Owners of offices, hospitals and light factories take power at 10 kV and need 400 V close to where it is used. Oil is not allowed inside these buildings because of fire, so they need a three-phase cast resin dry transformer. It stands in a locked, dry plant room or cubicle at up to 40 °C, runs all year and is cleaned about once a year. It must cool itself without fans, and the site's own controller must be able to read each coil's temperature. Many loads are single-phase, so the neutral must carry full line current.

This is a mid-priced product: buyers compare price first, then losses. We build 300 a year. Our works cuts, machines, welds and paints metal, winds coils, works board and timber, and casts resin. Outside firms supply castings, forgings, extrusions, mouldings, rubber, plating and electrical fittings.

| Item | Target or limit |
|---|---|
| Rating | 800 kVA continuous, 10 kV / 400 V, 50 Hz, Dyn11 |
| Voltage adjustment, unit dead | ±2 steps of 2.5%; ratio within 0.5% |
| Impedance | 5.5 to 7.5% |
| Short circuit at LV terminals | survive 2 s |
| HV tests | 75 kV impulse, 35 kV AC, discharge below 10 pC |
| Winding temperature rise | at most 100 K |
| Heat to the room at full load | at most 13 kW |
| Length x depth x height | 1,650 x 1,300 x 1,600 mm |
| Mass | at most 3,300 kg |
| Lifting | four slings, 60° or steeper |
| Floor anchors | M16, two rows 660 mm apart, 820 or 1,070 mm between anchors in a row |
| HV cables | lugs for M12, pulling up to 500 N |
| LV busbars, from above | DIN 43673 bar end 80; neutral bar end 50 |
| Earth | M12 |

# The design

**Fitting three coils into 1,650 mm**

800 kVA is 46 A in the 10 kV lines, 27 A in each delta winding and 1,155 A at 400 V. Four cases size the unit: full load at 40 °C, a short circuit at the LV terminals, the 75 kV impulse and the lift. I aim for about 6.5% impedance and design for 19 kA over 2 s, with a first peak of 48 kA.

Each LV phase gives 231 V. With 15 turns that is 15.4 V a turn. A limb of 440 cm² gross, about 96.5% of it steel, then runs at 15.4 / (4.44 x 50 x 0.0425) = 1.63 T. Fourteen turns on the same iron would give 1.75 T, too close to saturation when the supply runs high.

A round limb is the usual choice and gives the shortest turns. Three strip widths fill about 85% of a circle, so 440 cm² needs a diameter of 257. Add 139 a side (20 from limb to coil, 41.5 for the LV coil, 37.5 of air and 40 for the HV casting), and 50 between coils, and the row is 1,705 long before any frame. That fails. I make the limb oblong instead: strips 140, 120 and 100 wide in a stack 352 deep. The coils are 440 wide on a 490 pitch, and the row is 1,420 long. The price is longer turns, hence more copper loss, and long flat coil sides that a fault tries to push in.

**Keeping the flat sides flat**

At the peak, 15 turns x 48 kA over 720 of height gives a leakage field of 1.26 T, which presses the LV winding inward with 0.63 MPa. Sticks in its ducts stand 57 apart along the flats, and glass-fibre bars between coil and limb stand in line with the middle five on each long side, so the force goes straight to the core.

The LV conductor is copper foil, 720 x 0.7, one turn to a layer: 504 mm² at 2.3 A/mm². Its current can spread over the height to match the HV winding, which keeps the end forces low. Each coil loses about 1,250 W. Wound as one solid pack it would have only two cooling faces, about 2.0 m² or 630 W/m², and at some 6 W/m²K that uses up the whole 100 K. I split it into three packs of five turns with two 13 mm ducts, which gives six faces and 200 W/m².

**Ten kilovolts in resin**

The HV winding has 680 turns of 5 x 2.5 copper strip at 2.1 A/mm². Laid as seven layers of 22 turns, a section would put 2 x 22 x 15.4 = 680 V between neighbouring layers. As 22 discs of seven turns it sees at most 216 V, so I use discs. Four sections of 154 turns and four tap coils of 16 make the total, and the link selects 616, 632, 648, 664 or 680.

The taps stand in two staggered columns. The link's holes are 72.9 apart and taps in one column are 70 apart, so with 1 mm of bolt play it can't bridge two of the same column.

The winding is cast in filled epoxy under vacuum, because trapped air would discharge. It has 10 of mesh and resin outside, 8 inside, 40 below and 60 above. At 900 coils a year, steel outer shells and a collapsible inner mould pay, and the bore needs no draft. Between HV casting and LV coil lie 37.5 mm at the sides, divided by a wound glass-epoxy cylinder.

The delta is closed by three sleeved copper tubes across the front. The long one is cranked 100 outward to pass the two short ones. Post insulators 135 long carry the supply studs.

**Clamping a core without holes**

Bolts through the yokes would be simple, but an 18 mm hole in a 140 strip raises the flux beside it to 1.87 T, and in a 100 strip to 1.99 T. I clamp each yoke between two S355 channels, 159 x 57 x 7.9, drawn together only beyond the core's ends. Straight channels would bow away from the middle joint, so they are cambered until their ends stand 5 off, and the bolts pull them straight. I estimate 240 MPa in them. Glass bands add pressure between the limbs, and glass-epoxy boards keep core and frame apart, so that one copper strap is the core's only earth.

Six tie plates, 120 x 6.35, join the upper and lower clamps, so lifting never loads the core joints. At 3,300 kg each takes 5.4 kN, plus 4 kN from two pressure screws. If two opposite slings carry it all, the plate beside each could take half the weight, so I allow 21 kN: 37 MPa across the countersunk holes, 113 MPa where the shorter pins bear in the web and 140 MPa where the front pins' spigots bear in their plates.

Each coil stands on four cast epoxy blocks and is held down by four more, each under a screw set to 2 kN. Silicone pads, 8 thick and pressed to 7, take up the coil's growth when hot.

**Getting 1,155 A out**

Each foil starts on a copper bar, 82.6 x 7.9, that passes under the rear clamp and rises behind it to the line terminal. The foil's outer end has its own bar, and a 50.8 x 9.5 neutral bar joins those three at 2.4 A/mm² under full line current.

**Making and buying**

Core steel is sheared and stacked. Channels are sawn and drilled in jigs; plates are laser cut. Boards are routed, and plain glass-epoxy or pultruded lengths are sawn. The blocks, 7,200 a year, justify heated pressure dies. I buy fasteners, busbar standoffs, cable lugs, shrink sleeves and the Pt100 probes with their junction box. One probe sits in each LV coil's inner duct.

Assembly runs upward. The lower yoke and limbs are stacked, banded, clamped and set on the base. Blocks, HV coils, cylinders and LV coils follow, the LV coils last because their bent leads overhang; then the wedges are driven in. The top yoke is laced in, clamped, and the pressure screws set. Connections come last.

**Check against the brief**

- **Rating:** the conductor sections suit 800 kVA; to be tested in a heat run.
- **Taps:** met. Steps are 16/648 = 2.47%, and the worst ratio is 0.29% low, at 680 turns.
- **Impedance:** about 6.5% by estimate, to be tested.
- **Short circuit:** to be tested. In 2 s at 19 kA, or 38 A/mm², the LV foil warms by about 20 K.
- **HV tests and discharge:** to be tested. The narrowest place between the LV and HV coils is behind the LV finish bar, where 33.6 mm remain to the HV casting, cylinder included.
- **Temperature rise:** about 83 K estimated for the HV winding, to be tested.
- **Temperature reading:** met for the LV coils, by a Pt100 in each and a socket on the junction box for the site's controller. The HV coils have no probe of their own, so for them this is missed. Each needs a fibre-optic probe, which brings no voltage out, and a converter for the site's controller; the probe's place in the casting, the fibre's way out without discharge and the price have to be worked out.
- **Heat:** 4.9 kW in the HV copper, 3.8 kW in the LV, about 0.8 kW in bars and stray paths and 1.8 kW in the core make 11.3 kW by estimate. That is within the limit, but to be tested.
- **Size:** met, at 1,460 x 1,130 x 1,424 over clamps, base and lugs.
- **Mass:** met by estimate. My tally by assembly is about 2,970 kg with filled resin. The specification states the limit, 3,300 kg, so that nobody picks too small a crane; that figure must be corrected once the first unit is weighed.
- **Lifting:** met by calculation. At 3,300 kg and 60° a lug takes 9.3 kN if the four slings share the load evenly. With all slings leaning in to one hook, that pull also bends the lug sideways, and its root sees about 90 MPa. The channel's web under it takes about 210 N m, or 260 MPa if only the lug's 80 mm width carries it, against a yield of 355 for both. On a stiff frame two opposite slings may carry it all. The lug's root then sees 180 MPa, but a bare web would see 520 MPa and bend. So a rib of the lug's own 12.7 plate, 48 deep, is welded into the channel under each lug. An opening for the probe cable leaves 32 of that depth, or 12.7 x 32² / 6 = 2,170 mm³, which takes the whole 420 N m at about 195 MPa without the web's help. Only the rear right rib has a cable through it, but all four are alike.
- **Floor anchors:** met, with 18 mm holes 820 and 1,070 apart in two base channels on 660 centres.
- **HV cables:** met. The M12 studs fit, and 500 N at a stud's tip gives 142 MPa in the S235 tab behind the insulator and about 126 MPa in the brass stud, just beyond its first nut. The steel yields at 235 and common brass studs at about 250.
- **LV line terminals and earth:** met. Each start bar ends upright, milled 80 wide, with four 13.5 mm holes 40 apart, and the earth boss is tapped M12.
- **Neutral terminal:** met. The neutral bar's own end points sideways along the row, where a busbar from above can't be bolted on. So a riser of the same section, 50.8 x 9.5, is bolted to it with two M12 bolts, and ends upright in a bar end 50, level with the line terminals.
- **Yearly cleaning:** the LV coils' ducts, 12 clear between their linings, are open at both ends, so they can be blown out once the unit is dead and earthed.
- **Price:** not shown. The unit has still to be costed at 300 a year and set beside rival units.

The main trade-off is load loss. About 9.5 kW is above the 7 to 8 kW of newer loss classes, and the oblong coils' long turns are part of the reason. A buyer bound by those classes needs more copper and a lower-loss core. Which class binds the buyer has still to be asked, so this stays open. Many live parts are bare, so the room must stay locked. The switchgear must hold the key until both sides are off and the 10 kV side is earthed. The locks for this have to fit the buyer's switchgear and door, so the buyer must first name both. Changing taps means isolating the unit and moving three links alike by hand; each link swings between two of its five positions, and for the others it comes right off. The clamps' pressure on the middle joint is calculated only, and should be measured on the first core.

The model below doesn't have these changes yet:

- **Holding up its release:** the HV probes.
- **To settle before delivery:** the key interlock and the buyer's loss class.

design.py (build123d, millimetres) builds the pieces and their assembly, and ends with product, the parts list, where each made piece names the folder of its shop programs. Its other words: bodies: what moves as one, the first standing still; joins: how the copies of a body hold; joints: a tree, each at 0 in the pose drawn; order: each copy with the way it comes from, and how far; show: about six seconds of the product at work; yearly: how many are made in a year; spec: the ratings, loads, sizes and flows of such a product; tools: tool points with their payload; harnesses: wires and cables with their ends, holds and runs, cut to length. Part 1 of 3:

FILE: design.py
"""Three-phase cast resin dry-type transformer: 800 kVA, 10 kV / 400 V, Dyn11, natural air, IP00."""
import math
from collections import defaultdict

from build123d import *


INCH = 25.4
PLATE = INCH / 4
BELOW = (Align.CENTER, Align.CENTER, Align.MAX)
ABOVE = (Align.CENTER, Align.CENTER, Align.MIN)
FROM_BASE = (Align.CENTER, Align.MIN)
SIDES, UP, DOWN, FLIP = (-1, 1), (0, 0, 1), (0, 0, -1), Rot(180, 0, 0)

# Rating
KVA, HV_VOLTS, LV_VOLTS, HZ, LV_TURNS = 800, 10000, 400, 50, 15
HV_AMPS, LV_AMPS = (1000 * KVA / math.sqrt(3) / volts for volts in (HV_VOLTS, LV_VOLTS))
TURN_VOLTS = LV_VOLTS / math.sqrt(3) / LV_TURNS

# Fasteners, by thread
THREAD_PITCH = {5: 0.8, 8: 1.25, 10: 1.5, 12: 1.75, 16: 2}
TAP_DRILL, DRILL_ANGLE, MOUTH = {5: 4.2, 10: 8.5, 12: 10.2}, 118, 0.3
CLEAR = {5: 5.5, 8: 9, 10: 11, 12: 13.5, 16: 18}
FLATS = {8: 13, 10: 16, 12: 18, 16: 24}
HEAD_H = {8: 5.3, 10: 6.4, 12: 7.5, 16: 10}
NUT_H = {8: 6.8, 10: 8.4, 12: 10.8, 16: 14.8}
WASHER = {5: (5.3, 10, 1), 8: (8.4, 16, 1.6), 10: (10.5, 20, 2), 12: (13, 24, 2.5), 16: (17, 30, 3)}  # bore, outside, thickness
SPRING_WASHER = {5: (5.1, 9.2, 1.2), 8: (8.1, 14.8, 2), 10: (10.2, 18.1, 2.2), 12: (12.2, 21.1, 2.5), 16: (16.2, 27.4, 3.5)}
SPLIT_GAP, SPLIT_ANGLE = 0.6, 30
CONICAL_WASHER = (13, 29, 3)  # M12, pressed flat by its bolt
HEX_FACE, TIP_CHAMFER = 0.94, 0.6  # a hexagon's round face, as a share of its flats
PAN_HEAD, PAN_RECESS = (9.5, 3.7, 2), (4.8, 1, 2.4)  # M5: across, high, edge radius; long, wide, deep

# Core: 440 cm2, 15.4 V a turn, 1.63 T
PITCH = 490
PHASE_X, WINDOW_X = (-PITCH, 0, PITCH), (-PITCH / 2, PITCH / 2)
PACKETS = ((140, 170), (120, 270), (100, 352))  # strip width, stack over that step
LAMINATION = 0.27  # 1.1 W/kg at 1.7 T
LAPS = (-8, -4, 0, 4, 8)  # step-lap: how far each book of strips is shifted along its length
LIMB_W, (YOKE_FACE, STACK) = PACKETS[0][0], PACKETS[-1]
CORE_END = PITCH + LIMB_W / 2
BOARD_T, BOARD_H = 8, LIMB_W  # clamps and bands press each yoke through these firm boards, with 0.2 MPa or more
TONGUE_W, BOARD_R = 180, 5  # the yoke boards reach to each coil
SHIELD_L, SHIELD_W, SHIELD_T = PITCH - TONGUE_W - 2 * BOARD_R, STACK + 2 * BOARD_T, 2  # covers the yoke where the HV coils' ends face it
TIE_W, PIN_D, PIN_HOLE = 120, 1.125 * INCH, 30
# A front pin's spigot goes right through its tie plate; its bevel is welded full from behind and dressed flush
TIE_END, TIE_HOLE, PIN_SPIGOT, PIN_BEVEL = YOKE_FACE / 2, 24, 23.7, 3
PIN_L, EDGE_BREAK = 9, 1  # a front pin bears over the whole web; the LV coil is lowered past the pins
# A rear pin is tapped, and ends just inside the web: its bolt squeezes the web between keeper and tie plate, and so earths the upper frame
TAPPED_PIN_L, PIN_THREAD, KEEPER_D, KEEPER_T = 7.5, 12, 45, 3 * INCH / 16
# It goes in from behind, and its head sits flush in a countersink, which takes the bolt's 35 kN (80 N m); a weld in the groove round it, dressed flush, keeps it from turning
PIN_HEAD_D, SUNK_HOLE, SINK_D = 1.375 * INCH, 29, 37
PIN_HEAD_H = (SINK_D - PIN_D) / 2
SLAT_W, SLAT_H, SLAT_PITCH, SLATS = 50, YOKE_FACE, 95, 4  # between each two tie plates
BAND_T, BAND_W, BAND_Z = 1, 40, (400, 600, 800, 1000)
YOKE_BAND_X = (PITCH / 2 - SLAT_PITCH, PITCH / 2)  # between the slats; each presses with 2.5 kN
PACKER_X, PACKER_L = sum(YOKE_BAND_X) / 2, SLAT_PITCH + BAND_W  # packers fill the yoke's steps under the bands, which so press every packet
PACKERS = {f"{which} packer": (wide, (STACK - depth) / 2, wide - narrow)  # how far it reaches from the yoke's back, its width, its height
           for which, (wide, depth), (narrow, _) in zip(("Inner", "Outer"), PACKETS, PACKETS[1:])}
END_BOARD_T, END_BLOCK_W = 4, 100
LOWER_END_BOARD = (165, 350, 155, 212)  # width below, width above, height of the taper, height
STRAP_W, STRAP_T, STRAP_R, STRAP_TUCK, STRAP_X, STRAP_Y, STRAP_END = 25, 0.46, 2, 50, -330, 60, 14

# Frame
BASE_CENTRES, BASE_L, BASE_W, FLANGE = 660, 1130, 5.25 * INCH, 2.25 * INCH
FLOOR_HOLES = (820, 1070)  # anchor bolts, at the standard gauges; the base bears on the floor along its whole length, and takes no wheels
BASE_BOLT_SPAN = 65
CLAMP_L, CLAMP_H, CLAMP_T = 1460, 6.25 * INCH, 5 * INCH / 16
# Each clamp is cambered toward the yoke, by that many degrees at three places: its ends stand 5 off until the bolts draw it straight.
# It then presses the middle joint with 3 kN or more and each outer one with 5, and bears 240 MPa
CAMBER, CAMBER_X = 1 / 3, (WINDOW_X[0], 0, WINDOW_X[1])
WEB_Y = STACK / 2 + BOARD_T + PLATE  # the back of each clamp
FACE_Y = WEB_Y + CLAMP_T
FLANGE_Y = WEB_Y + FLANGE / 2
BOLT_Y = FACE_Y + (FLANGE - CLAMP_T) / 2
TIP_Y = WEB_Y + FLANGE
LOWER_Z = FLANGE + CLAMP_H / 2
UPPER_UNDERSIDE = 1175
UPPER_Z = UPPER_UNDERSIDE + CLAMP_H / 2
UPPER_TOP = UPPER_UNDERSIDE + CLAMP_H
PIN_SPAN = UPPER_Z - LOWER_Z - (PIN_HOLE - PIN_D)  # the pressure screws part the clamps until the pins bear
TIE_Z = (LOWER_Z + UPPER_Z) / 2
# A yoke's packets lie flush at its back and step toward the coils. So the face that the clamp presses is centred on its bolts, and reaches past both
LOWER_YOKE_Z, UPPER_YOKE_Z = LOWER_Z + (LIMB_W - YOKE_FACE) / 2, UPPER_Z - (LIMB_W - YOKE_FACE) / 2  # the middle of the widest packet
YOKE_SPAN = UPPER_YOKE_Z - LOWER_YOKE_Z
CUSHION_T = 4  # the rubber cushion keeps the core's hum out of the base
YOKE_PAD = (100, STACK, (CLAMP_H - YOKE_FACE) / 2 - CUSHION_T)
STRAP_REACH, STRAP_DROP = FLANGE_Y - STRAP_Y, UPPER_TOP + STRAP_T - (UPPER_YOKE_Z + LIMB_W / 2 - STRAP_TUCK)
STUD_X, STUD_SPAN, STUD_L = 620, 80, 450  # the outer nuts are drawn to 5.5 kN each; the inner ones are then run up to lock them
HAUL_X, HAUL_D = 680, 25
# Each end beam is bolted hard to the rear clamp and ends short of the front one, whose bolts draw both clamps onto the yoke (5.5 kN each) and are locked
TAKE_UP, END_PLATE_T = 5, 9.53
BEAM_L, BEAM_X, BEAM_BOLT_Y, BEAM_BOLT_DROP = 2 * (WEB_Y - END_PLATE_T) - TAKE_UP, 585, 70, 25
BEAM_SLOT, BEAM_SLOT_Y = (65, 10), 130
STOP_T, STOP_L, STOP_H, STOP_FOOT = 3 * INCH / 16, 80, 135, 40
LUG_X, LUG_Y, LUG_W, LUG_H, LUG_T = 440, 202, 80, 90, INCH / 2  # all four are slung, at 60 degrees or steeper
LUG_CORNER, LUG_R, EYE_D, EYE_Z = 18, 3, 40, 55
# A rib of the same plate under each lug takes half the unit's weight; a probe's cable passes through the opening of the rear right one
RIB_W, RIB_PLAY, RIB_OPENING, RIB_R, RIB_OPENING_Z = 48, 1, (24, 16), 5, 1295
TAB_W, TAB_H, TAB_T, TAB_HOLE = 55, 48, 9.53, 27  # 3/8 inch plate
EARTH_X, EARTH_D, EARTH_H, EARTH_THREAD = -200, 1.25 * INCH, 30, 19
RATING_PLATE, RATING_R, RATING_X, RATING_Z, RATING_HOLES = (140, 80, 0.91), 4, PITCH / 2, 1230, (124, 64)

# Coils: plan outlines are half width, half depth, corner radius
COIL_Z, COIL_H, COIL_EDGE = 305, 800, 2
COIL_TOP = COIL_Z + COIL_H
MID = 390  # the windings' middle, above the coil's underside
HV_OUTSIDE = (220, 330, 130)
HV_WALL = 40
PANEL_Y, PANEL_W, PANEL_STEP, PANEL_LEAN, PANEL_R = 360, 120, 8, 3, 4
HV_COVER, HV_BUILD, MESH_T, MESH_H = 10, 22, 3, 750  # the inner mesh fills the rest of the wall: it lies on the mould and carries the winding
COMB_T, COMB_BACK, COMB_END = 8, 2.5, 12  # the coils are wound between the teeth; the backs are let into the inner mesh
COMB_SHORT = 2  # the resin flows past the teeth's tips
COMB_X, COMB_Y = 80, 180  # two at the rear, and two along each side
MESH_CLEAR = 3  # the outer mesh runs all round, and is pierced only at each crossover and each tail's foot, that far from it
# Each half of the winding, from the middle outward: two tap coils, then two sections. The link's five places give 616, 632, 648, 664 and 680 turns.
# Each coil is a continuous winding of an even number of discs, which cross over at the bore and outside in turn. So both ends of its strip lie outside,
# at the front: they are the outer turns of its top and bottom discs. From the top terminal down it runs the same way round as the foil from its start.
HV_STRIP, MIDDLE_GAP = (5, 2.5), 24  # 4.9 kW in the three windings at 120 C
TAP_COIL_H, TAP_COIL_GAP, TAP_COIL_DISCS = 23, 6, (4, 4)  # discs, and turns in each
SECTION_H, SECTION_GAP, SECTION_DISCS = 130, 20, (22, 7)
TAP_COIL_TURNS, SECTION_TURNS = math.prod(TAP_COIL_DISCS), math.prod(SECTION_DISCS)
TAP_BUILD = HV_BUILD * TAP_COIL_DISCS[1] / SECTION_DISCS[1]  # a packing under each tap coil brings its end turns level with the sections'
TAP_COIL_FROM = [MIDDLE_GAP / 2 + k * (TAP_COIL_H + TAP_COIL_GAP) for k in (0, 1)]
SECTION_FROM = [TAP_COIL_FROM[-1] + TAP_COIL_H + TAP_COIL_GAP + k * (SECTION_H + SECTION_GAP) for k in (0, 1)]
WINDING_Y, WINDING_END = HV_OUTSIDE[1] - HV_COVER, SECTION_FROM[-1] + SECTION_H
TERMINAL_SPAN = 580
TERMINALS = [(0, MID + s * TERMINAL_SPAN / 2) for s in (1, -1)]
TAP_SPAN, TAP_STEP = 64, 35  # the link is too long for two taps of one column
TAPS = [((-1) ** k * TAP_SPAN / 2, MID + (2.5 - k) * TAP_STEP) for k in range(6)]  # right: upper half of the winding
TERMINAL_BOSS, TAP_BOSS = (45, 35, 38), (38, 30, 18)  # root, tip, height
BOSS_EDGE, BOSS_ROOT = 2, 5
MARK_D, MARK_DEPTH, MARK_SPAN = 30, 1, 700  # a round recess for each line terminal's letter
INSERT_PROUD = 2
TERMINAL_INSERT, TAP_INSERT = (INCH, 40, 12, 24), (0.875 * INCH, 28, 10, 16)  # across, long, thread, its depth
INSERT_GROOVE, INSERT_FOOT, INSERT_EDGE = (4.15, 1.5), 10, 0.6  # a groove and a knurled foot key it in the resin
TERMINAL_Y = PANEL_Y + TERMINAL_BOSS[2] + INSERT_PROUD
TAP_Y = PANEL_Y + TAP_BOSS[2] + INSERT_PROUD
TAIL_W, TAIL_T, TAIL_R, TAIL_HEAD = 5 * INCH / 16, 2, 3.5, 14  # flat copper wire, lapped and brazed
END_LAP, FOOT_SPARE = 4, 5  # a foot laps the end turn and no other; the rest of it lies over the gap beside the coil
CRANK_LEAN, CRANK_LIFT = 16, 15  # tails that pass over other turns
# Each tap's tail, from the top: its piece, its heading from straight up, and the one or two coils that its foot laps,
# counted from the middle (1, 2: tap coils; 3: the inner section; negative: the lower half)
TAP_TAILS = (("Tap tail", 180, (3, 2)), ("Long cranked tail", 180 + CRANK_LEAN, (-3, -2)), ("Tap tail", 0, (2, 1)),
             ("Tap tail", 180, (-2, -1)), ("Short cranked tail", -CRANK_LEAN, (1,)), ("Cranked tail", CRANK_LEAN, (-1,)))
TAIL_TOP, LINE_RISE, TAP_RISE = TAIL_HEAD / 2, TERMINAL_Y - TERMINAL_INSERT[1] - WINDING_Y, TAP_Y - TAP_INSERT[1] - WINDING_Y
END_FOOT, JOINT_FOOT, CROSSOVER_L = END_LAP + FOOT_SPARE, TAP_COIL_GAP + 2 * END_LAP, SECTION_GAP + 2 * END_LAP
# Each kind of tail: its insert's height over the winding, how far along the coil's axis from that insert its foot begins, the foot's length, its lean
TAILS = {"Line tail": (LINE_RISE, WINDING_END - END_LAP - TERMINAL_SPAN / 2, END_FOOT, 0),
         "Tap tail": (TAP_RISE, TAP_COIL_FROM[0] + TAP_COIL_H - END_LAP - TAP_STEP / 2, JOINT_FOOT, 0),
         "Short cranked tail": (TAP_RISE, 1.5 * TAP_STEP + MIDDLE_GAP / 2 - FOOT_SPARE, END_FOOT, CRANK_LEAN),
         "Cranked tail": (TAP_RISE, 2.5 * TAP_STEP - MIDDLE_GAP / 2 - END_LAP, END_FOOT, CRANK_LEAN),
         "Long cranked tail": (TAP_RISE, 1.5 * TAP_STEP + TAP_COIL_FROM[1] + TAP_COIL_H - END_LAP, JOINT_FOOT, CRANK_LEAN)}
LABEL, LABEL_R, LABEL_Z = (60, 50, 0.25), 2, 555
LV_BORE = (101, 207, 28)  # sets the gap to the HV winding, for about 6.5% impedance
PACK_T, DUCT, FOIL_H, FOIL_T = 4.5, 13, 720, 0.7  # three packs of five turns; 3.8 kW in the three windings at 120 C
WRAP_T = 1  # five turns of prepreg under the first turn of foil, and five over the last
PACK_AT = [WRAP_T + k * (PACK_T + DUCT) for k in range(3)]
LV_BUILD = PACK_AT[-1] + PACK_T + WRAP_T
FOIL_Z = MID - FOIL_H / 2
FOIL_RAMP = 40  # the foil crosses each duct over this length, in line with its two bars, so that each pack has whole turns
BARRIER_T, BARRIER_SLIT = 0.5, 8  # prepreg on both walls of each duct, slit where the foil crosses
DUCT_CLEAR = DUCT - 2 * BARRIER_T
SEAL_H = 8  # epoxy, poured on both ends of each pack
BOTTOM_EDGE_H, TOP_EDGE_H = FOIL_Z - SEAL_H, COIL_H - FOIL_Z - FOIL_H - SEAL_H
STICK_W, STICK_WAIST, STICK_PITCH = 10, 5, 57
CORNER_STICKS, STICK_CROWN = (30, 60, 90), 40  # degrees round each corner from the long side: crowned sticks carry the next pack round; the first two stand on the blocks
# Spacers and wedges centre the coil on its limb, and the cylinder on the coil. Each is dressed to its gap and driven in, point first, once the coil stands
WEDGE_W, WEDGE_POINT = 12, 30
END_WEDGE_X = 66  # the cylinder's end wedges stand beside the finish bar's fillers
SPACER_Y = [n * STICK_PITCH for n in range(-2, 3)]  # under the duct sticks, so that a short circuit's inward force goes straight to the limb
FILLER_W, FILLER_T = 20, (LIMB_W - PACKETS[1][0]) / 2  # fills the limb's step under each outer spacer
SPACER_T, WEDGE_T = LV_BORE[0] - LIMB_W / 2 - BAND_T, LV_BORE[1] - WEB_Y - BAND_T
CYLINDER_AT, CYLINDER_T = LV_BUILD + WEDGE_T, 2

# Blocks
BLOCK_X, BLOCK_L, BLOCK_W, BLOCK_R, BLOCK_DRAFT = 160, 120, 54, 5, 1  # on the face toward the coil
NOSE_X = 68  # toward the limb each block ends in a square point, which reaches in under all three packs of the LV coil
BLOCK_PLAN = [(NOSE_X - BLOCK_X, 0), (NOSE_X - BLOCK_X + BLOCK_W / 2, -BLOCK_W / 2), *((BLOCK_L / 2, s * BLOCK_W / 2) for s in SIDES),
              (NOSE_X - BLOCK_X + BLOCK_W / 2, BLOCK_W / 2)]
PAD_T, PAD_PRESSED = 8, 7  # silicone of 40 Shore A, as cut and as clamped: the two pads are the spring that takes up a hot coil's 1.2 of growth
PAD_GRIP = 0.6  # its hole is punched small, so that it stays on the peg
LOWER_SEAT_Z, UPPER_SEAT_Z = COIL_Z - PAD_PRESSED, COIL_TOP + PAD_PRESSED  # the blocks' faces, where the core's boards end too
LOWER_BLOCK_H, UPPER_BLOCK_H = LOWER_SEAT_Z - FLANGE - CLAMP_H, 42
# One peg stands between the cylinder and the HV coil, 4 and 2.5 clear of them; the coil is centred before it is clamped
PEG_X, PEG_D, PEG_H, PEG_TAPER, PEG_LEAD = 165.5, 20, 20, 1, 3
# Each pressure screw is set to 2 kN, and locked by the nut under the flange. It stands midway between the two coils, and its block rocks to load them alike.
SCREW_X, SCREW_D, SCREW_L, SCREW_SOCKET = 150, 10, 50, (5, 6)  # the socket: across flats, deep
DISC_D, DISC_T, DISC_SINK, DISC_PLAY = 32, 3 * INCH / 16, 3, 0.5
DOWEL_D, DOWEL_L, DOWEL_WALL, DOWEL_TAPER, DOWEL_SLOT = 6, 30, 1.2, 1.3, 0.72  # spring pins, ISO 8752
DOWEL_SPAN = 60  # two of them locate each lower block and keep it square
DOWEL_HOLE = (DOWEL_D + 0.5, DOWEL_L - CLAMP_T + 2)

# HV connections
POST_D, POST_L, POST_CORE, POST_HEAD, POST_RIBS, POST_PITCH, POST_GROOVE = 65, 135, 49, 20, 10, 10.5, 5.5
POST_Z = UPPER_TOP - CLAMP_T - TAB_HOLE
POST_TIP_Y = TIP_Y + POST_L + INSERT_PROUD
LINE_STUD_L, LINE_STUD_IN = 60, 18  # the length in the insert
ROD_D, ROD_WALL, ROD_TIP, ROD_FLAT, ROD_R = 0.625 * INCH, 3, 16, 20, 32  # hard-drawn copper tube
ROD_PALM = math.pi * (ROD_D - ROD_WALL) / 2 + ROD_WALL
ROD_TAPER, ROD_BARE = 1.2 * ROD_D, 30  # the sleeve ends that far from the bolt
ROD_VENT, ROD_VENT_AT = 3, 200  # drains the tinning bath, under the sleeve
ROD_RISE, ROD_KNEE, ROD_ANGLE = 100, 55, 45
SHORT_SPAN, LONG_SPAN = math.hypot(PITCH, TERMINAL_SPAN), math.hypot(2 * PITCH, TERMINAL_SPAN)
SLEEVE_T, SLEEVE_GRIP = 1.8, 0.2  # as shrunk; each sleeve is drawn that far into what it grips
LINK_SPAN, LINK_W, LINK_T, LINK_R = math.hypot(TAP_SPAN, TAP_STEP), 28, 3.04, 3  # 11 gauge sheet
LINK_ANGLE = math.degrees(math.atan2(TAP_STEP, TAP_SPAN))
CABLE_LUG_W, CABLE_LUG_T, CABLE_LUG_REACH, BARREL_D, BARREL_L = 20, 2.6, 38, 12.4, 18  # the barrel, under its sleeve
LEAD_D = 15
# Colour, side, slope of the lugs at the post and at the coil, bow, free length
LEADS = (("yellow", -1, (35, 55), 95, 315), ("green", 1, (60, 50), 80, 285), ("red", 1, (60, 55), 90, 290))

# LV connections: each start bar rises to its line terminal; the finish bars end well below these, on the neutral bar
BAR_W = 3.25 * INCH  # the next stock busbar over 80
BAR_T, BAR_CORNER, BAR_R = 5 * INCH / 16, INCH / 16, 10  # it is drawn with round edges
LEAD_RAMP = 18  # a tapered filler on each side of a bar carries the wrap down to the foil, and a flat one closes the room under its foot
LEAD_FILLER_H = COIL_H - 2 * SEAL_H
BAR_END_W, BAR_HOLES, BAR_EDGE = 80, 40, 20  # bar end 80, DIN 43673
BAR_END_L, BAR_END_RUNOUT = 85, INCH / 8  # the line terminal is milled to its width; the cut runs out short of the sleeve
LEAD_WEDGE_T = WEDGE_T - BAR_T  # between the start bar and the limb
STANDOFF_D, STANDOFF_H, TALL_STANDOFF_H, STANDOFF_THREAD = 40, 50, 70, 17.5  # from clamp to start bar, and from that to the finish bar
STANDOFF_GRIP = (50, 20)  # its octagon: across corners, high
STANDOFF_Z = (POST_Z, 1210)
START_Y = TIP_Y + STANDOFF_H + BAR_T / 2
FINISH_Y = START_Y + TALL_STANDOFF_H + BAR_T
START_TOP = 1420
NEUTRAL_Z, FINISH_TOP = 1265, 1290
PAD_HOLE_Z = [START_TOP - BAR_EDGE - k * BAR_HOLES for k in (1, 0)]
START_JOG, FINISH_JOG = 1161, 1144  # the leads pass close under the clamp, with 34 of air and 60 of resin over the HV winding
LEAD_ROOMS = {0: (PACK_AT[0], -BAR_T), 2: (PACK_AT[2] + PACK_T, BAR_T)}  # by pack: the offset of the foil that its bar lies on, and how far the bar stands off it
START_FOOT_Y, FINISH_FOOT_Y = (LV_BORE[1] + at + bulge / 2 for at, bulge in LEAD_ROOMS.values())
START_BAR = (START_FOOT_Y, START_Y, START_JOG, START_TOP, STANDOFF_Z, PAD_HOLE_Z)
FINISH_BAR = (FINISH_FOOT_Y, FINISH_Y, FINISH_JOG, FINISH_TOP, STANDOFF_Z[1:], [NEUTRAL_Z])
BAR_SLEEVE_T, BAR_SLEEVE_Z, START_BARE, FINISH_BARE = 1, COIL_TOP + 5, 90, 52  # both leads of a coil wear its colour, up to their bolted ends
SLEEVE_WINDOW = 45  # cut out for a standoff and its bolt
NEUTRAL_W, NEUTRAL_T, NEUTRAL_SLEEVE_L = 2 * INCH, 3 * INCH / 8, 390
NEUTRAL_Y = FINISH_Y + BAR_T / 2  # its face on the finish bars
STAR_PAD_W, STAR_PAD_R = 50, 5  # takes the star point's earth conductor, 87 behind the last line terminal; bar end 50, DIN 43673
NEUTRAL_X = (-660, PITCH + BAR_W / 2)
STAR_BOLT_X = [x + s * BAR_HOLES / 2 for x in PHASE_X for s in SIDES]
NEUTRAL_PAD_X = [NEUTRAL_X[0] + BAR_EDGE + k * BAR_HOLES for k in (0, 1)]  # bar end 50, DIN 43673

# Temperature probes
PROBE_X, PROBE_D, PROBE_L = 58, 6, 40  # short, so that its cable draws it out under the clamp
TUBE_BORE, TUBE_L, PLUG_D, PLUG_L = 9, 150, 8.8, 10
GROMMET_D, GROMMET_L, GROMMET_RIM = 9.8, 8, (12, 2)  # its wall is squeezed a sixth in the tube
PROBE_Z = COIL_TOP - TUBE_L + PLUG_L
PROBE_Y = LV_BORE[1] + PACK_AT[1] - DUCT / 2
BOX, BOX_R, BOX_X, BOX_Z, BOX_EAR, BOX_SCREWS = (100, 70, 40), 5, -200, 1280, (128, 14, 3), 114
GLAND_D, GLAND_L, GLAND_SPAN, SOCKET_D, SOCKET_H = 15, 20, 36, 12, 14
GLANDS = ((-1, -1), (1, -1), (1, 1))  # side and level, for each phase
CLIP_X = ((-325,), (-75,), (422, 190, -75))
TUBE_RUN, PROBE_RUNS = 97, ((285, 56), (310, 56), (312, 242, 275, 56))  # free lengths of cable: in the tube, then from its grommet, clip by clip, to the box
CLIP_BORE, CLIP_D, CLIP_W, CLIP_LEG, CLIP_SCREW, CLIP_END = 5, 9.6, 12, 1.8, 11.5, 17.5
CLIPS = [[(x, BOX_Z + level * GLAND_SPAN / 2) for x in xs] for xs, (_, level) in zip(CLIP_X, GLANDS)]

# Holes in the frame
BASE_HOLES = [(a * BOLT_Y, b * BASE_BOLT_SPAN / 2) for a in SIDES for b in SIDES] + [(s * gauge / 2, 0) for gauge in FLOOR_HOLES for s in SIDES]
CLAMP_HOLES = {CLEAR[16]: [(a * STUD_X, b * STUD_SPAN / 2) for a in SIDES for b in SIDES], HAUL_D: [(s * HAUL_X, 0) for s in SIDES], PIN_HOLE: [(x, 0) for x in PHASE_X]}
BASE_BOLT_X = [a * BASE_CENTRES / 2 + b * BASE_BOLT_SPAN / 2 for a in SIDES for b in SIDES]
PRESSURE_X = [x + s * SCREW_X for x in PHASE_X for s in SIDES]
DOWEL_X = [x + a * BLOCK_X + b * DOWEL_SPAN / 2 for x in PHASE_X for a in SIDES for b in SIDES]
CLIP_SCREWS = [(x, z - CLIP_SCREW) for row in CLIPS for x, z in row]
BOX_SCREW_AT = [(BOX_X + s * BOX_SCREWS / 2, BOX_Z) for s in SIDES]
RATING_SCREWS = [(RATING_X + a * RATING_HOLES[0] / 2, RATING_Z + b * RATING_HOLES[1] / 2) for a in SIDES for b in SIDES]

# A clamp's flange holes: which flange (-1 the lower), diameter, distance from the back, places along it. The rear clamp's x runs against the product's.
FOOT_HOLES = (-1, CLEAR[16], BOLT_Y - WEB_Y, BASE_BOLT_X)
PRESSURE_HOLES = (-1, SCREW_D, FLANGE / 2, PRESSURE_X)  # tapped
DOWEL_HOLES = (1, DOWEL_D, FLANGE / 2, DOWEL_X)
STRAP_HOLE = (1, CLEAR[8], FLANGE / 2, [-STRAP_X])  # for the core's earth strap
REAR_TAPPED = [(-x, z - UPPER_Z) for x, z in CLIP_SCREWS + BOX_SCREW_AT + RATING_SCREWS]


# ---- Shared outlines and features

def ring(outline, inner, outer):
    """The band between two offsets of a coil's plan outline."""
    w, d, r = outline
    with BuildSketch() as band:
        RectangleRounded(2 * (w + outer), 2 * (d + outer), r + outer)
        RectangleRounded(2 * (w + inner), 2 * (d + inner), r + inner, mode=Mode.SUBTRACT)
    return band.sketch


def shell(outline, inner, outer, height):
    with BuildPart() as wound:
        extrude(ring(outline, inner, outer), amount=height)
    return wound.part


def channel(width, length, wall=PLATE):
    """A channel along x, its back on z = 0 and its flanges toward +z."""
    with BuildPart() as bar:
        with BuildSketch(Plane.YZ):  # one wall throughout, and square root corners
            Rectangle(width, FLANGE, align=FROM_BASE)
            with Locations((0, wall)):
                Rectangle(width - 2 * wall, FLANGE, align=FROM_BASE, mode=Mode.SUBTRACT)
        extrude(amount=length / 2, both=True)
    return bar.part


def slab(length, width, height):
    with BuildPart() as block:
        Box(length, width, height, align=ABOVE)
    return block.part


def round_bar(d, length, bore=0):
    with BuildPart() as bar:
        with BuildSketch():
            Circle(d / 2)
            if bore:
                Circle(bore / 2, mode=Mode.SUBTRACT)
        extrude(amount=length)
    return bar.part


def drill_depth(d, depth):
    """To the drill's point, for a blind thread: the full diameter goes three pitches deeper than the thread."""
    return depth + 3 * THREAD_PITCH[d] + TAP_DRILL[d] / 2 / math.tan(math.radians(DRILL_ANGLE / 2))


def blind_thread(d, depth):
    """A tapped hole down from z = 0, with a countersunk mouth."""
    core, floor = TAP_DRILL[d] / 2, depth + 3 * THREAD_PITCH[d]
    with BuildPart() as hole:
        with BuildSketch(Plane.XZ):
            Polygon((0, 0), (0, -drill_depth(d, depth)), (core, -floor), (core, -depth), (d / 2, -depth), (d / 2, -MOUTH), (d / 2 + MOUTH, 0), align=None)
        revolve(axis=Axis.Z)
    return hole.part


# ---- Frame

def make_base_channel():
    with BuildPart() as base:
        add(channel(BASE_W, BASE_L))
        with Locations(BASE_HOLES):
            Hole(CLEAR[16] / 2)
    return base.part


def clamp_channel(*flange_holes):
    with BuildPart() as clamp:
        add(channel(CLAMP_H, CLAMP_L, CLAMP_T))
        for d, spots in CLAMP_HOLES.items():
            with Locations(spots):
                Hole(d / 2)
        for side, d, height, xs in flange_holes:
            with BuildSketch(Plane.XZ.offset(-side * CLAMP_H / 2)):
                with Locations([(x, height) for x in xs]):
                    Circle(d / 2)
            extrude(amount=side * CLAMP_T, mode=Mode.SUBTRACT)
    return clamp.part


def make_lower_clamp():
    return clamp_channel(FOOT_HOLES, DOWEL_HOLES)


def make_upper_front_clamp():
    return clamp_channel(PRESSURE_HOLES)


def make_upper_rear_clamp():
    with BuildPart() as clamp:
        add(clamp_channel(PRESSURE_HOLES, STRAP_HOLE))
        with Locations(REAR_TAPPED):
            Hole(5 / 2, CLAMP_T)  # M5 for clips, probe box and rating plate
    return clamp.part


def make_end_beam():
    with BuildPart() as beam:
        add(channel(BASE_W, BEAM_L))
        with Locations([(s * BEAM_BOLT_Y, -BEAM_BOLT_DROP) for s in SIDES]):
            Hole(CLEAR[12] / 2)
        with BuildSketch():
            with GridLocations(2 * BEAM_SLOT_Y, 0, 2, 1):
                SlotOverall(*BEAM_SLOT, rotation=90)
        extrude(amount=PLATE, mode=Mode.SUBTRACT)
    return beam.part


def make_end_plate():
    with BuildPart() as plate:
        with BuildSketch():
            Rectangle(FLANGE, BASE_W, align=(Align.MIN, Align.CENTER))
            with Locations([(STUD_X - BEAM_X, s * STUD_SPAN / 2) for s in SIDES]):
                Circle(CLEAR[16] / 2, mode=Mode.SUBTRACT)
        extrude(amount=END_PLATE_T / 2, both=True)
    return plate.part


def make_lifting_lug():
    with BuildPart() as lug:
        with BuildSketch() as blank:
            Rectangle(LUG_W, LUG_H, align=FROM_BASE)
            chamfer(blank.vertices().group_by(Axis.Y)[-1], LUG_CORNER)
            fillet(blank.vertices().sort_by(Axis.Y)[2:], LUG_R)
            with Locations((0, EYE_Z)):
                Circle(EYE_D / 2, mode=Mode.SUBTRACT)
        extrude(amount=LUG_T / 2, both=True)
    return lug.part


def make_lug_rib():
    """Stands between a clamp's flanges; its origin lies in the corner of the web and the upper flange."""
    with BuildPart() as rib:
        with BuildSketch(Plane.YZ):
            Rectangle(CLAMP_H - 2 * CLAMP_T - RIB_PLAY, RIB_W, align=(Align.MAX, Align.MIN))
            with Locations((RIB_OPENING_Z - UPPER_TOP + CLAMP_T, 0)):
                RectangleRounded(RIB_OPENING[0], 2 * RIB_OPENING[1], RIB_R, mode=Mode.SUBTRACT)
        extrude(amount=LUG_T / 2, both=True)
    return rib.part


def make_insulator_tab():
    with BuildPart() as tab:  # behind each insulator
        with BuildSketch() as blank:
            Rectangle(TAB_W, TAB_H, align=FROM_BASE)
            fillet(blank.vertices().group_by(Axis.Y)[-1], TAB_W / 3)
            with Locations((0, TAB_HOLE)):
                Circle(CLEAR[12] / 2, mode=Mode.SUBTRACT)
        extrude(amount=TAB_T / 2, both=True)
    return tab.part


def make_tie_plate():
    with BuildPart() as plate:
        with BuildSketch():
            RectangleRounded(TIE_W, PIN_SPAN + 2 * TIE_END, PLATE)
            with GridLocations(0, PIN_SPAN, 1, 2):
                Circle(TIE_HOLE / 2, mode=Mode.SUBTRACT)
        extrude(amount=-PLATE)
    return plate.part


def make_rear_tie_plate():
    with BuildPart() as plate:
        add(make_tie_plate())
        with Locations([Pos(0, s * PIN_SPAN / 2, -PLATE) * FLIP for s in SIDES]):
            CounterSinkHole(SUNK_HOLE / 2, SINK_D / 2, counter_sink_angle=90)
    return plate.part


def make_tie_pin():
    with BuildPart() as pin:
        Cylinder(PIN_D / 2, PIN_L, align=ABOVE)
        chamfer(pin.edges().sort_by(Axis.Z)[-1], EDGE_BREAK)
        Cylinder(PIN_SPIGOT / 2, PLATE, align=BELOW)
        chamfer(pin.edges().sort_by(Axis.Z)[0], PIN_BEVEL)
    return pin.part


def make_tapped_tie_pin():
    neck, rim = PIN_HEAD_H - PLATE, (SINK_D - PIN_HEAD_D) / 2 - PLATE
    with BuildPart() as pin:
        with BuildSketch(Plane.XZ):
            Polygon((0, -PLATE), (PIN_HEAD_D / 2, -PLATE), (PIN_HEAD_D / 2, rim), (PIN_D / 2, neck), (PIN_D / 2, TAPPED_PIN_L), (0, TAPPED_PIN_L), align=None)
        revolve(axis=Axis.Z)
        chamfer(pin.edges().sort_by(Axis.Z)[-1], EDGE_BREAK)
        Hole(PIN_THREAD / 2)
    return pin.part


def make_pin_keeper():
    return round_bar(KEEPER_D, KEEPER_T, CLEAR[PIN_THREAD])


def angle_section(long, short, thickness, radius):
    """A strip bent square: its outer corner at the origin, its legs along +x and +y."""
    with BuildSketch() as section:
        Polygon((0, 0), (long, 0), (long, thickness), (thickness, thickness), (thickness, short), (0, short), align=None)
        fillet(section.vertices().sort_by_distance((thickness, thickness, 0))[0], radius)
        fillet(section.vertices().sort_by_distance((0, 0, 0))[0], radius + thickness)
    return section.sketch


def make_stop_plate():
    """Bears on the lower yoke's end board; its origin lies between the two studs."""
    with BuildPart() as stop:
        with BuildSketch(Plane.YZ.offset(CORE_END + END_BOARD_T - STUD_X)):
            with Locations((-STOP_T / 2, -STOP_H / 2 - STOP_T)):
                add(angle_section(STOP_FOOT, STOP_H, STOP_T, STOP_T))
        extrude(amount=STOP_L)
        with BuildSketch(Plane.XZ):
            with GridLocations(0, STUD_SPAN, 1, 2):
                Circle(CLEAR[16] / 2)
        extrude(amount=STOP_T, both=True, mode=Mode.SUBTRACT)
    return stop.part


def make_earth_boss():
    with BuildPart() as boss:
        Cylinder(EARTH_D / 2, EARTH_H, align=BELOW)
        chamfer(boss.edges().sort_by(Axis.Z)[-1], EDGE_BREAK)
        add(blind_thread(12, EARTH_THREAD), mode=Mode.SUBTRACT)
    return boss.part


def make_rating_plate():
    with BuildPart() as plate:
        with BuildSketch():
            RectangleRounded(*RATING_PLATE[:2], RATING_R)
            with GridLocations(*RATING_HOLES, 2, 2):
                Circle(CLEAR[5] / 2, mode=Mode.SUBTRACT)
        extrude(amount=RATING_PLATE[2])
    return plate.part


# ---- Core

def step_lapped(corners):
    """Mitred strips stacked along y, packet by packet from the middle; corners gives a strip's outline from half its width, its lap and its yokes' span."""
    with BuildPart() as stack:
        for (width, depth), (_, within) in zip(PACKETS, ((0, 0), *PACKETS)):
            book = (depth - within) / 2 / len(LAPS)
            span = YOKE_SPAN + LIMB_W - width
            for side in SIDES:
                for k, lap in enumerate(LAPS):
                    with BuildSketch(Plane.XZ.offset(side * (within / 2 + (k + 0.5) * book) - book / 2)):
                        with Locations((0, (width - LIMB_W) / 2)):
                            Polygon(*corners(width / 2, side * lap, span), align=None)
                        with Locations((0, YOKE_SPAN / 2)):
                            Rectangle(2 * PITCH + width, span + width, mode=Mode.INTERSECT)  # the tips are cropped
            extrude(amount=book, dir=(0, -1, 0))
    return stack.part


def make_outer_limb():
    return step_lapped(lambda h, lap, span: [(-h, lap + h), (h, lap - h), (h, span + lap + h), (-h, span + lap - h)])


def make_middle_limb():
    def corners(h, lap, span):
        point = [(-h, h + lap), (lap, 0), (h, h - lap)]
        return point + [(-x, span - z) for x, z in point]
    return step_lapped(corners)


def make_lower_yoke():
    def corners(h, lap, _):
        notched = [(-PITCH - h, -h), (PITCH + h, -h), (PITCH - h, h), (h, h), (0, 0), (-h, h), (h - PITCH, h)]
        return [(x + lap, z) for x, z in notched]
    return step_lapped(corners)


def make_upper_yoke():
    with BuildPart() as yoke:
        add(make_lower_yoke(), rotation=(180, 0, 0))
        with Locations((STRAP_X, STRAP_Y + STRAP_T / 2, LIMB_W / 2)):
            Box(STRAP_W + 1, STRAP_T, STRAP_TUCK, align=BELOW, mode=Mode.SUBTRACT)  # nothing is cut: the next sheets bend over the earth strap
    return yoke.part


def make_earth_strap():
    with BuildPart() as strap:
        extrude(angle_section(STRAP_REACH + STRAP_END, STRAP_DROP, STRAP_T, STRAP_R), amount=STRAP_W / 2, both=True)
        with BuildSketch(Plane.XZ):
            with Locations((STRAP_REACH, 0)):
                Circle(CLEAR[8] / 2)
        extrude(amount=-STRAP_T, mode=Mode.SUBTRACT)
    return strap.part


def tongued_board(reach):
    """Covers a yoke's face, and runs on along each limb to that far above (+) or below (-) the yoke's middle."""
    with BuildPart() as board:
        with BuildSketch() as blank:
            Rectangle(2 * PITCH + TONGUE_W, BOARD_H)
            with Locations([(x, reach / 2) for x in PHASE_X]):
                Rectangle(TONGUE_W, abs(reach))
            fillet(blank.vertices().group_by(Axis.Y)[1].filter_by_position(Axis.X, -PITCH, PITCH), BOARD_R)
        extrude(amount=BOARD_T)
    return board.part


def make_lower_yoke_board():
    return tongued_board(LOWER_SEAT_Z - LOWER_YOKE_Z)


def make_upper_yoke_board():
    return tongued_board(UPPER_SEAT_Z - UPPER_YOKE_Z)


def make_yoke_shield():
    return slab(SHIELD_L, SHIELD_W, SHIELD_T)


def make_limb_board():
    return slab(TIE_W, UPPER_SEAT_Z - LOWER_SEAT_Z, BOARD_T)  # between limb and tie plate


def make_step_filler():
    return slab(FILLER_T, FILLER_W, COIL_H)


def make_yoke_slat():
    return slab(SLAT_W, SLAT_H, PLATE)


def make_yoke_pad():
    return slab(*YOKE_PAD)


def make_yoke_cushion():
    with BuildPart() as cushion:
        with BuildSketch():
            RectangleRounded(*YOKE_PAD[:2], BOARD_R)
        extrude(amount=CUSHION_T)
    return cushion.part


def make_inner_packer():
    return slab(PACKER_L, *PACKERS["Inner packer"][1:])


def make_outer_packer():
    return slab(PACKER_L, *PACKERS["Outer packer"][1:])


def make_lower_end_board():
    below, above, taper, height = LOWER_END_BOARD
    with BuildPart() as board:
        with BuildSketch():
            Polygon((0, 0), (below / 2, 0), (above / 2, taper), (above / 2, height), (0, height), align=None)
            mirror(about=Plane.YZ)
        extrude(amount=END_BOARD_T)
    return board.part


def make_upper_end_board():
    with BuildPart() as board:
        with BuildSketch():
            with Locations((0, UPPER_SEAT_Z - UPPER_Z)):
                Rectangle(2 * (WEB_Y - 1) - TAKE_UP, UPPER_Z + BASE_W / 2 - UPPER_SEAT_Z, align=FROM_BASE)
            with Locations([(s * BEAM_BOLT_Y, -BEAM_BOLT_DROP) for s in SIDES]):
                Circle(CLEAR[12] / 2, mode=Mode.SUBTRACT)
        extrude(amount=-END_BOARD_T)
    return board.part


def make_end_block():
    return slab(END_BLOCK_W, BOARD_H, BEAM_X - END_BOARD_T - CORE_END)  # each end beam holds the core's upper corner through it


def glass_band(half):
    """Tape drawn tight over the given corners, and over those opposite them."""
    hull = half + [(-x, -y) for x, y in half]
    with BuildPart() as band:
        with BuildSketch():
            Polygon(*hull, align=None)
            offset(amount=BAND_T)
            Polygon(*hull, align=None, mode=Mode.SUBTRACT)
        extrude(amount=BAND_W / 2, both=True)
    return band.part


def make_limb_band():
    shoulder = SPACER_Y[-1] + FILLER_W / 2
    return glass_band([(TIE_W / 2, -WEB_Y), (LIMB_W / 2, -shoulder), (LIMB_W / 2, shoulder), (TIE_W / 2, WEB_Y)])


def make_yoke_band():
    return glass_band([(SHIELD_W / 2, s * (BOARD_H + SHIELD_T) / 2) for s in SIDES])


# ---- LV coil

def make_lv_winding():
    with BuildPart() as winding:
        with BuildSketch():
            for at in PACK_AT:
                add(ring(LV_BORE, at, at + PACK_T))
            for at in PACK_AT[1:]:
                outer, inner = LV_BORE[1] + at, LV_BORE[1] + at - DUCT
                Polygon((FOIL_RAMP / 2, inner), (-FOIL_RAMP / 2, outer + FOIL_T), (-FOIL_RAMP / 2, outer), (FOIL_RAMP / 2, inner - FOIL_T), align=None)
        extrude(amount=FOIL_H)
    return winding.part


def lead_room(at, bulge):
    """What a lead bar and its fillers take up at the rear, inside (-) or outside (+) the foil at an offset from the bore."""
    foil, crown = (BAR_W / 2 + LEAD_RAMP, LV_BORE[1] + at), (BAR_W / 2, LV_BORE[1] + at + bulge)
    ramp = [foil, crown] if bulge > 0 else [crown, foil]
    with BuildSketch() as room:
        Polygon(*ramp, *[(-x, y) for x, y in reversed(ramp)], align=None)
    return room.sketch


def wrap(at, bulge):
    """Prepreg against the foil, at an offset from the bore; it ramps in (-) or out (+) round the lead bar."""
    w, d, r = LV_BORE
    with BuildSketch() as foil_side:
        RectangleRounded(2 * (w + at), 2 * (d + at), r + at)
        add(lead_room(at, bulge), mode=Mode.ADD if bulge > 0 else Mode.SUBTRACT)
    with BuildSketch() as air_side:
        offset(foil_side.sketch, amount=math.copysign(WRAP_T, bulge))
    inside, outside = (foil_side, air_side) if bulge > 0 else (air_side, foil_side)
    with BuildPart() as turns:
        extrude(outside.sketch, amount=COIL_H, dir=UP)
        extrude(inside.sketch, amount=COIL_H, dir=UP, mode=Mode.SUBTRACT)
    return turns.part


def make_inner_wrap():
    return wrap(*LEAD_ROOMS[0])


def make_outer_wrap():
    return wrap(*LEAD_ROOMS[2])


def barrier(duct, wall):
    """Lines the inner (-1) or outer (1) wall of the duct under that pack."""
    middle = PACK_AT[duct] - DUCT / 2 + wall * (DUCT - BARRIER_T) / 2
    with BuildPart() as turns:
        add(shell(LV_BORE, middle - BARRIER_T / 2, middle + BARRIER_T / 2, COIL_H))
        with Locations((-wall * (FOIL_RAMP / 2 - BARRIER_SLIT / 4), LV_BORE[1] + middle, MID)):
            Box(BARRIER_SLIT, DUCT, FOIL_H + BARRIER_SLIT, mode=Mode.SUBTRACT)
    return turns.part


def make_first_barrier():
    return barrier(1, -1)


def make_second_barrier():
    return barrier(1, 1)


def make_third_barrier():
    return barrier(2, -1)


def make_fourth_barrier():
    return barrier(2, 1)


def pack_end(pack, height):
    return shell(LV_BORE, PACK_AT[pack], PACK_AT[pack] + PACK_T, height)


def make_inner_bottom_edge():
    return pack_end(0, BOTTOM_EDGE_H)


def make_middle_bottom_edge():
    return pack_end(1, BOTTOM_EDGE_H)


def make_outer_bottom_edge():
    return pack_end(2, BOTTOM_EDGE_H)


def make_inner_top_edge():
    return pack_end(0, TOP_EDGE_H)


def make_middle_top_edge():
    return pack_end(1, TOP_EDGE_H)


def make_outer_top_edge():
    return pack_end(2, TOP_EDGE_H)


def bulged_seal(pack, bar_y=None):
    """Covers a pack's end and its bar's fillers; at the top the bar comes through it, at bar_y."""
    with BuildPart() as seal:
        with BuildSketch():
            add(ring(LV_BORE, PACK_AT[pack], PACK_AT[pack] + PACK_T))
            add(lead_room(*LEAD_ROOMS[pack]))
            if bar_y:
                with Locations((0, bar_y)):
                    RectangleRounded(BAR_W, BAR_T, BAR_CORNER, mode=Mode.SUBTRACT)
        extrude(amount=SEAL_H)
    return seal.part


def make_inner_end_seal():
    return bulged_seal(0)


def make_start_seal():
    return bulged_seal(0, START_FOOT_Y)


def make_middle_end_seal():
    return pack_end(1, SEAL_H)


def make_outer_end_seal():
    return bulged_seal(2)


def make_finish_seal():
    return bulged_seal(2, FINISH_FOOT_Y)


def make_lead_filler():
    """The bar's edge lies on x = 0, and the foil on y = 0; the prepreg's resin fills the bar's round corners."""
    with BuildPart() as filler:
        with BuildSketch():
            Polygon((0, 0), (LEAD_RAMP, 0), (0, BAR_T), align=None)
        extrude(amount=LEAD_FILLER_H / 2, both=True)
    return filler.part


def make_foot_filler():
    return slab(BAR_W, BAR_T, BOTTOM_EDGE_H)


def dogbone():
    with BuildSketch() as section:
        Rectangle(STICK_W, DUCT_CLEAR)
        with GridLocations(STICK_W + STICK_WAIST, 0, 2, 1):
            Circle(STICK_W / 2, mode=Mode.SUBTRACT)
    return section.sketch


def make_duct_stick():
    with BuildPart() as stick:
        extrude(dogbone(), amount=COIL_H)
    return stick.part


def make_corner_stick():
    with BuildPart() as stick:
        with BuildSketch():
            add(dogbone())
            with Locations((0, DUCT_CLEAR / 2 - STICK_CROWN)):
                Circle(STICK_CROWN, mode=Mode.INTERSECT)
        extrude(amount=COIL_H)
    return stick.part


def point_length(thickness):
    return thickness / math.tan(math.radians(WEDGE_POINT))


def pointed_bar(thickness):
    """Fills a gap along y; the slope of its point looks toward the limb (-y), and rides over the bands."""
    with BuildPart() as bar:
        with BuildSketch(Plane.YZ):
            Polygon((thickness / 2, 0), (thickness / 2, COIL_H), (-thickness / 2, COIL_H), (-thickness / 2, point_length(thickness)), align=None)
        extrude(amount=WEDGE_W / 2, both=True)
    return bar.part

def make_spacer_bar():
    return pointed_bar(SPACER_T)


def make_wedge_bar():
    return pointed_bar(WEDGE_T)


def make_lead_wedge():
    return pointed_bar(LEAD_WEDGE_T)


def make_insulating_cylinder():
    return shell(LV_BORE, CYLINDER_AT, CYLINDER_AT + CYLINDER_T, COIL_H)


def sleeve_section(width, thickness, corner=0):
    """Heat-shrink tube on a flat bar."""
    with BuildSketch() as bore:
        Rectangle(width - 2 * SLEEVE_GRIP, thickness - 2 * SLEEVE_GRIP)
        if corner:
            fillet(bore.vertices(), corner - SLEEVE_GRIP)
    with BuildSketch() as section:
        RectangleRounded(width + 2 * BAR_SLEEVE_T, thickness + 2 * BAR_SLEEVE_T, corner + BAR_SLEEVE_T)
        add(bore.sketch, mode=Mode.SUBTRACT)
    return section.sketch


def cranked_bar(y0, y1, z0, jog, z1, sleeve=False):
    """A bar, or the sleeve round it, that rises at y0, crosses at height jog and rises on at y1. Heights are over the floor."""
    with BuildPart() as bar:
        with BuildLine(Plane.YZ) as path:
            FilletPolyline(*[(y, z - COIL_Z) for y, z in ((y0, z0), (y0, jog), (y1, jog), (y1, z1))], radius=BAR_R + BAR_T / 2)
        with BuildSketch(Plane((0, y0, z0 - COIL_Z))):
            if sleeve:
                add(sleeve_section(BAR_W, BAR_T, BAR_CORNER))
            else:
                RectangleRounded(BAR_W, BAR_T, BAR_CORNER)
        sweep(path=path.line)
    return bar.part


def lead_holes(standoffs, rows):
    """Across, height over the floor and diameter: one hole for each standoff, and two in each row of the bolted end."""
    return [(0, z, CLEAR[10]) for z in standoffs] + [(s * BAR_HOLES / 2, z, CLEAR[12]) for z in rows for s in SIDES]


def lv_lead(y0, y1, jog, top, standoffs, rows):
    with BuildPart() as lead:
        add(cranked_bar(y0, y1, COIL_Z + FOIL_Z, jog, top))
        with BuildSketch(Plane.XZ.offset(-y1)):
            for x, z, d in lead_holes(standoffs, rows):
                with Locations((x, z - COIL_Z)):
                    Circle(d / 2)
        extrude(amount=BAR_T, both=True, mode=Mode.SUBTRACT)
    return lead.part


def make_start_bar():
    with BuildPart() as bar:
        add(lv_lead(*START_BAR))
        with BuildSketch(Plane.XZ.offset(-START_Y)):
            with Locations([(s * (BAR_END_W / 2 + BAR_END_RUNOUT), START_TOP - COIL_Z) for s in SIDES]):
                SlotCenterToCenter(2 * BAR_END_L, 2 * BAR_END_RUNOUT, rotation=90)
        extrude(amount=BAR_T, both=True, mode=Mode.SUBTRACT)
    return bar.part


def make_finish_bar():
    return lv_lead(*FINISH_BAR)


def lead_sleeve(bar, bare):
    y0, y1, jog, top, standoffs, _ = bar
    with BuildPart() as sleeve:
        add(cranked_bar(y0, y1, BAR_SLEEVE_Z, jog, top - bare, sleeve=True))
        with BuildSketch(Plane.XZ.offset(-y1)):
            with Locations([(0, z - COIL_Z) for z in standoffs]):
                Circle(SLEEVE_WINDOW / 2)
        extrude(amount=BAR_T, both=True, mode=Mode.SUBTRACT)
    return sleeve.part


def make_bar_sleeve():
    return lead_sleeve(START_BAR, START_BARE)


def make_finish_sleeve():
    return lead_sleeve(FINISH_BAR, FINISH_BARE)


def make_neutral_bar():
    with BuildPart() as bar:
        with BuildSketch():
            with Locations((sum(NEUTRAL_X) / 2, 0)):
                Rectangle(NEUTRAL_X[1] - NEUTRAL_X[0], NEUTRAL_W)
            with Locations([(x, 0) for x in NEUTRAL_PAD_X + STAR_BOLT_X]):
                Circle(CLEAR[12] / 2, mode=Mode.SUBTRACT)
        extrude(amount=NEUTRAL_T)
    return bar.part


def upright_end(width, thickness):
    """A bar end 50 that rises from the neutral bar; its origin lies between the two bolts that hold it."""
    with BuildPart() as pad:
        with BuildSketch() as blank:
            Rectangle(BAR_W, NEUTRAL_W)  # its foot
            Rectangle(width, START_TOP - NEUTRAL_Z, align=FROM_BASE)
            fillet(blank.vertices().group_by(Axis.Y)[1], STAR_PAD_R)
            with Locations([(s * BAR_HOLES / 2, 0) for s in SIDES] + [(0, z - NEUTRAL_Z) for z in PAD_HOLE_Z]):
                Circle(CLEAR[12] / 2, mode=Mode.SUBTRACT)
        extrude(amount=thickness)
    return pad.part


def make_star_pad():
    return upright_end(STAR_PAD_W, BAR_T)


def make_neutral_riser():
    return upright_end(NEUTRAL_W, NEUTRAL_T)  # carries full line current


def make_neutral_sleeve():
    with BuildPart() as sleeve:
        extrude(sleeve_section(NEUTRAL_T, NEUTRAL_W), amount=NEUTRAL_SLEEVE_L / 2, both=True)
    return sleeve.part


def make_probe_tube():
    with BuildPart() as tube:
        with BuildSketch():
            Rectangle(DUCT_CLEAR, DUCT_CLEAR)
            Circle(TUBE_BORE / 2, mode=Mode.SUBTRACT)
        extrude(amount=TUBE_L)
    return tube.part


def make_tube_plug():
    return round_bar(PLUG_D, PLUG_L)


# ---- HV coil

def make_hv_section():
    return shell(HV_OUTSIDE, -HV_COVER - HV_BUILD, -HV_COVER, SECTION_H)  # the room that its insulated turns fill


def make_tap_coil():
    return shell(HV_OUTSIDE, -HV_COVER - TAP_BUILD, -HV_COVER, TAP_COIL_H)  # the room that its insulated turns fill


def make_tap_packing():
    return shell(HV_OUTSIDE, -HV_COVER - HV_BUILD, -HV_COVER - TAP_BUILD, TAP_COIL_H)


def make_winding_comb():
    """The outside of the winding lies on x = 0, and its middle on y = 0."""
    with BuildPart() as comb:
        with BuildSketch():
            with Locations((-COMB_SHORT, 0)):
                Rectangle(HV_BUILD + COMB_BACK - COMB_SHORT, 2 * (WINDING_END + COMB_END), align=(Align.MAX, Align.CENTER))
            for starts, height in ((TAP_COIL_FROM, TAP_COIL_H), (SECTION_FROM, SECTION_H)):
                with Locations([(0, half * (z + height / 2)) for half in SIDES for z in starts]):
                    Rectangle(2 * HV_BUILD, height, mode=Mode.SUBTRACT)
        extrude(amount=COMB_T / 2, both=True)
    return comb.part


def make_inner_mesh():
    """Stands on the mould's floor; the resin soaks through it to the bore."""
    with BuildPart() as mesh:
        add(shell(HV_OUTSIDE, -HV_WALL, -HV_COVER - HV_BUILD, MID + MESH_H / 2))
        comb = make_winding_comb()
        with Locations(COMB_AT):
            add(comb, mode=Mode.SUBTRACT)
    return mesh.part
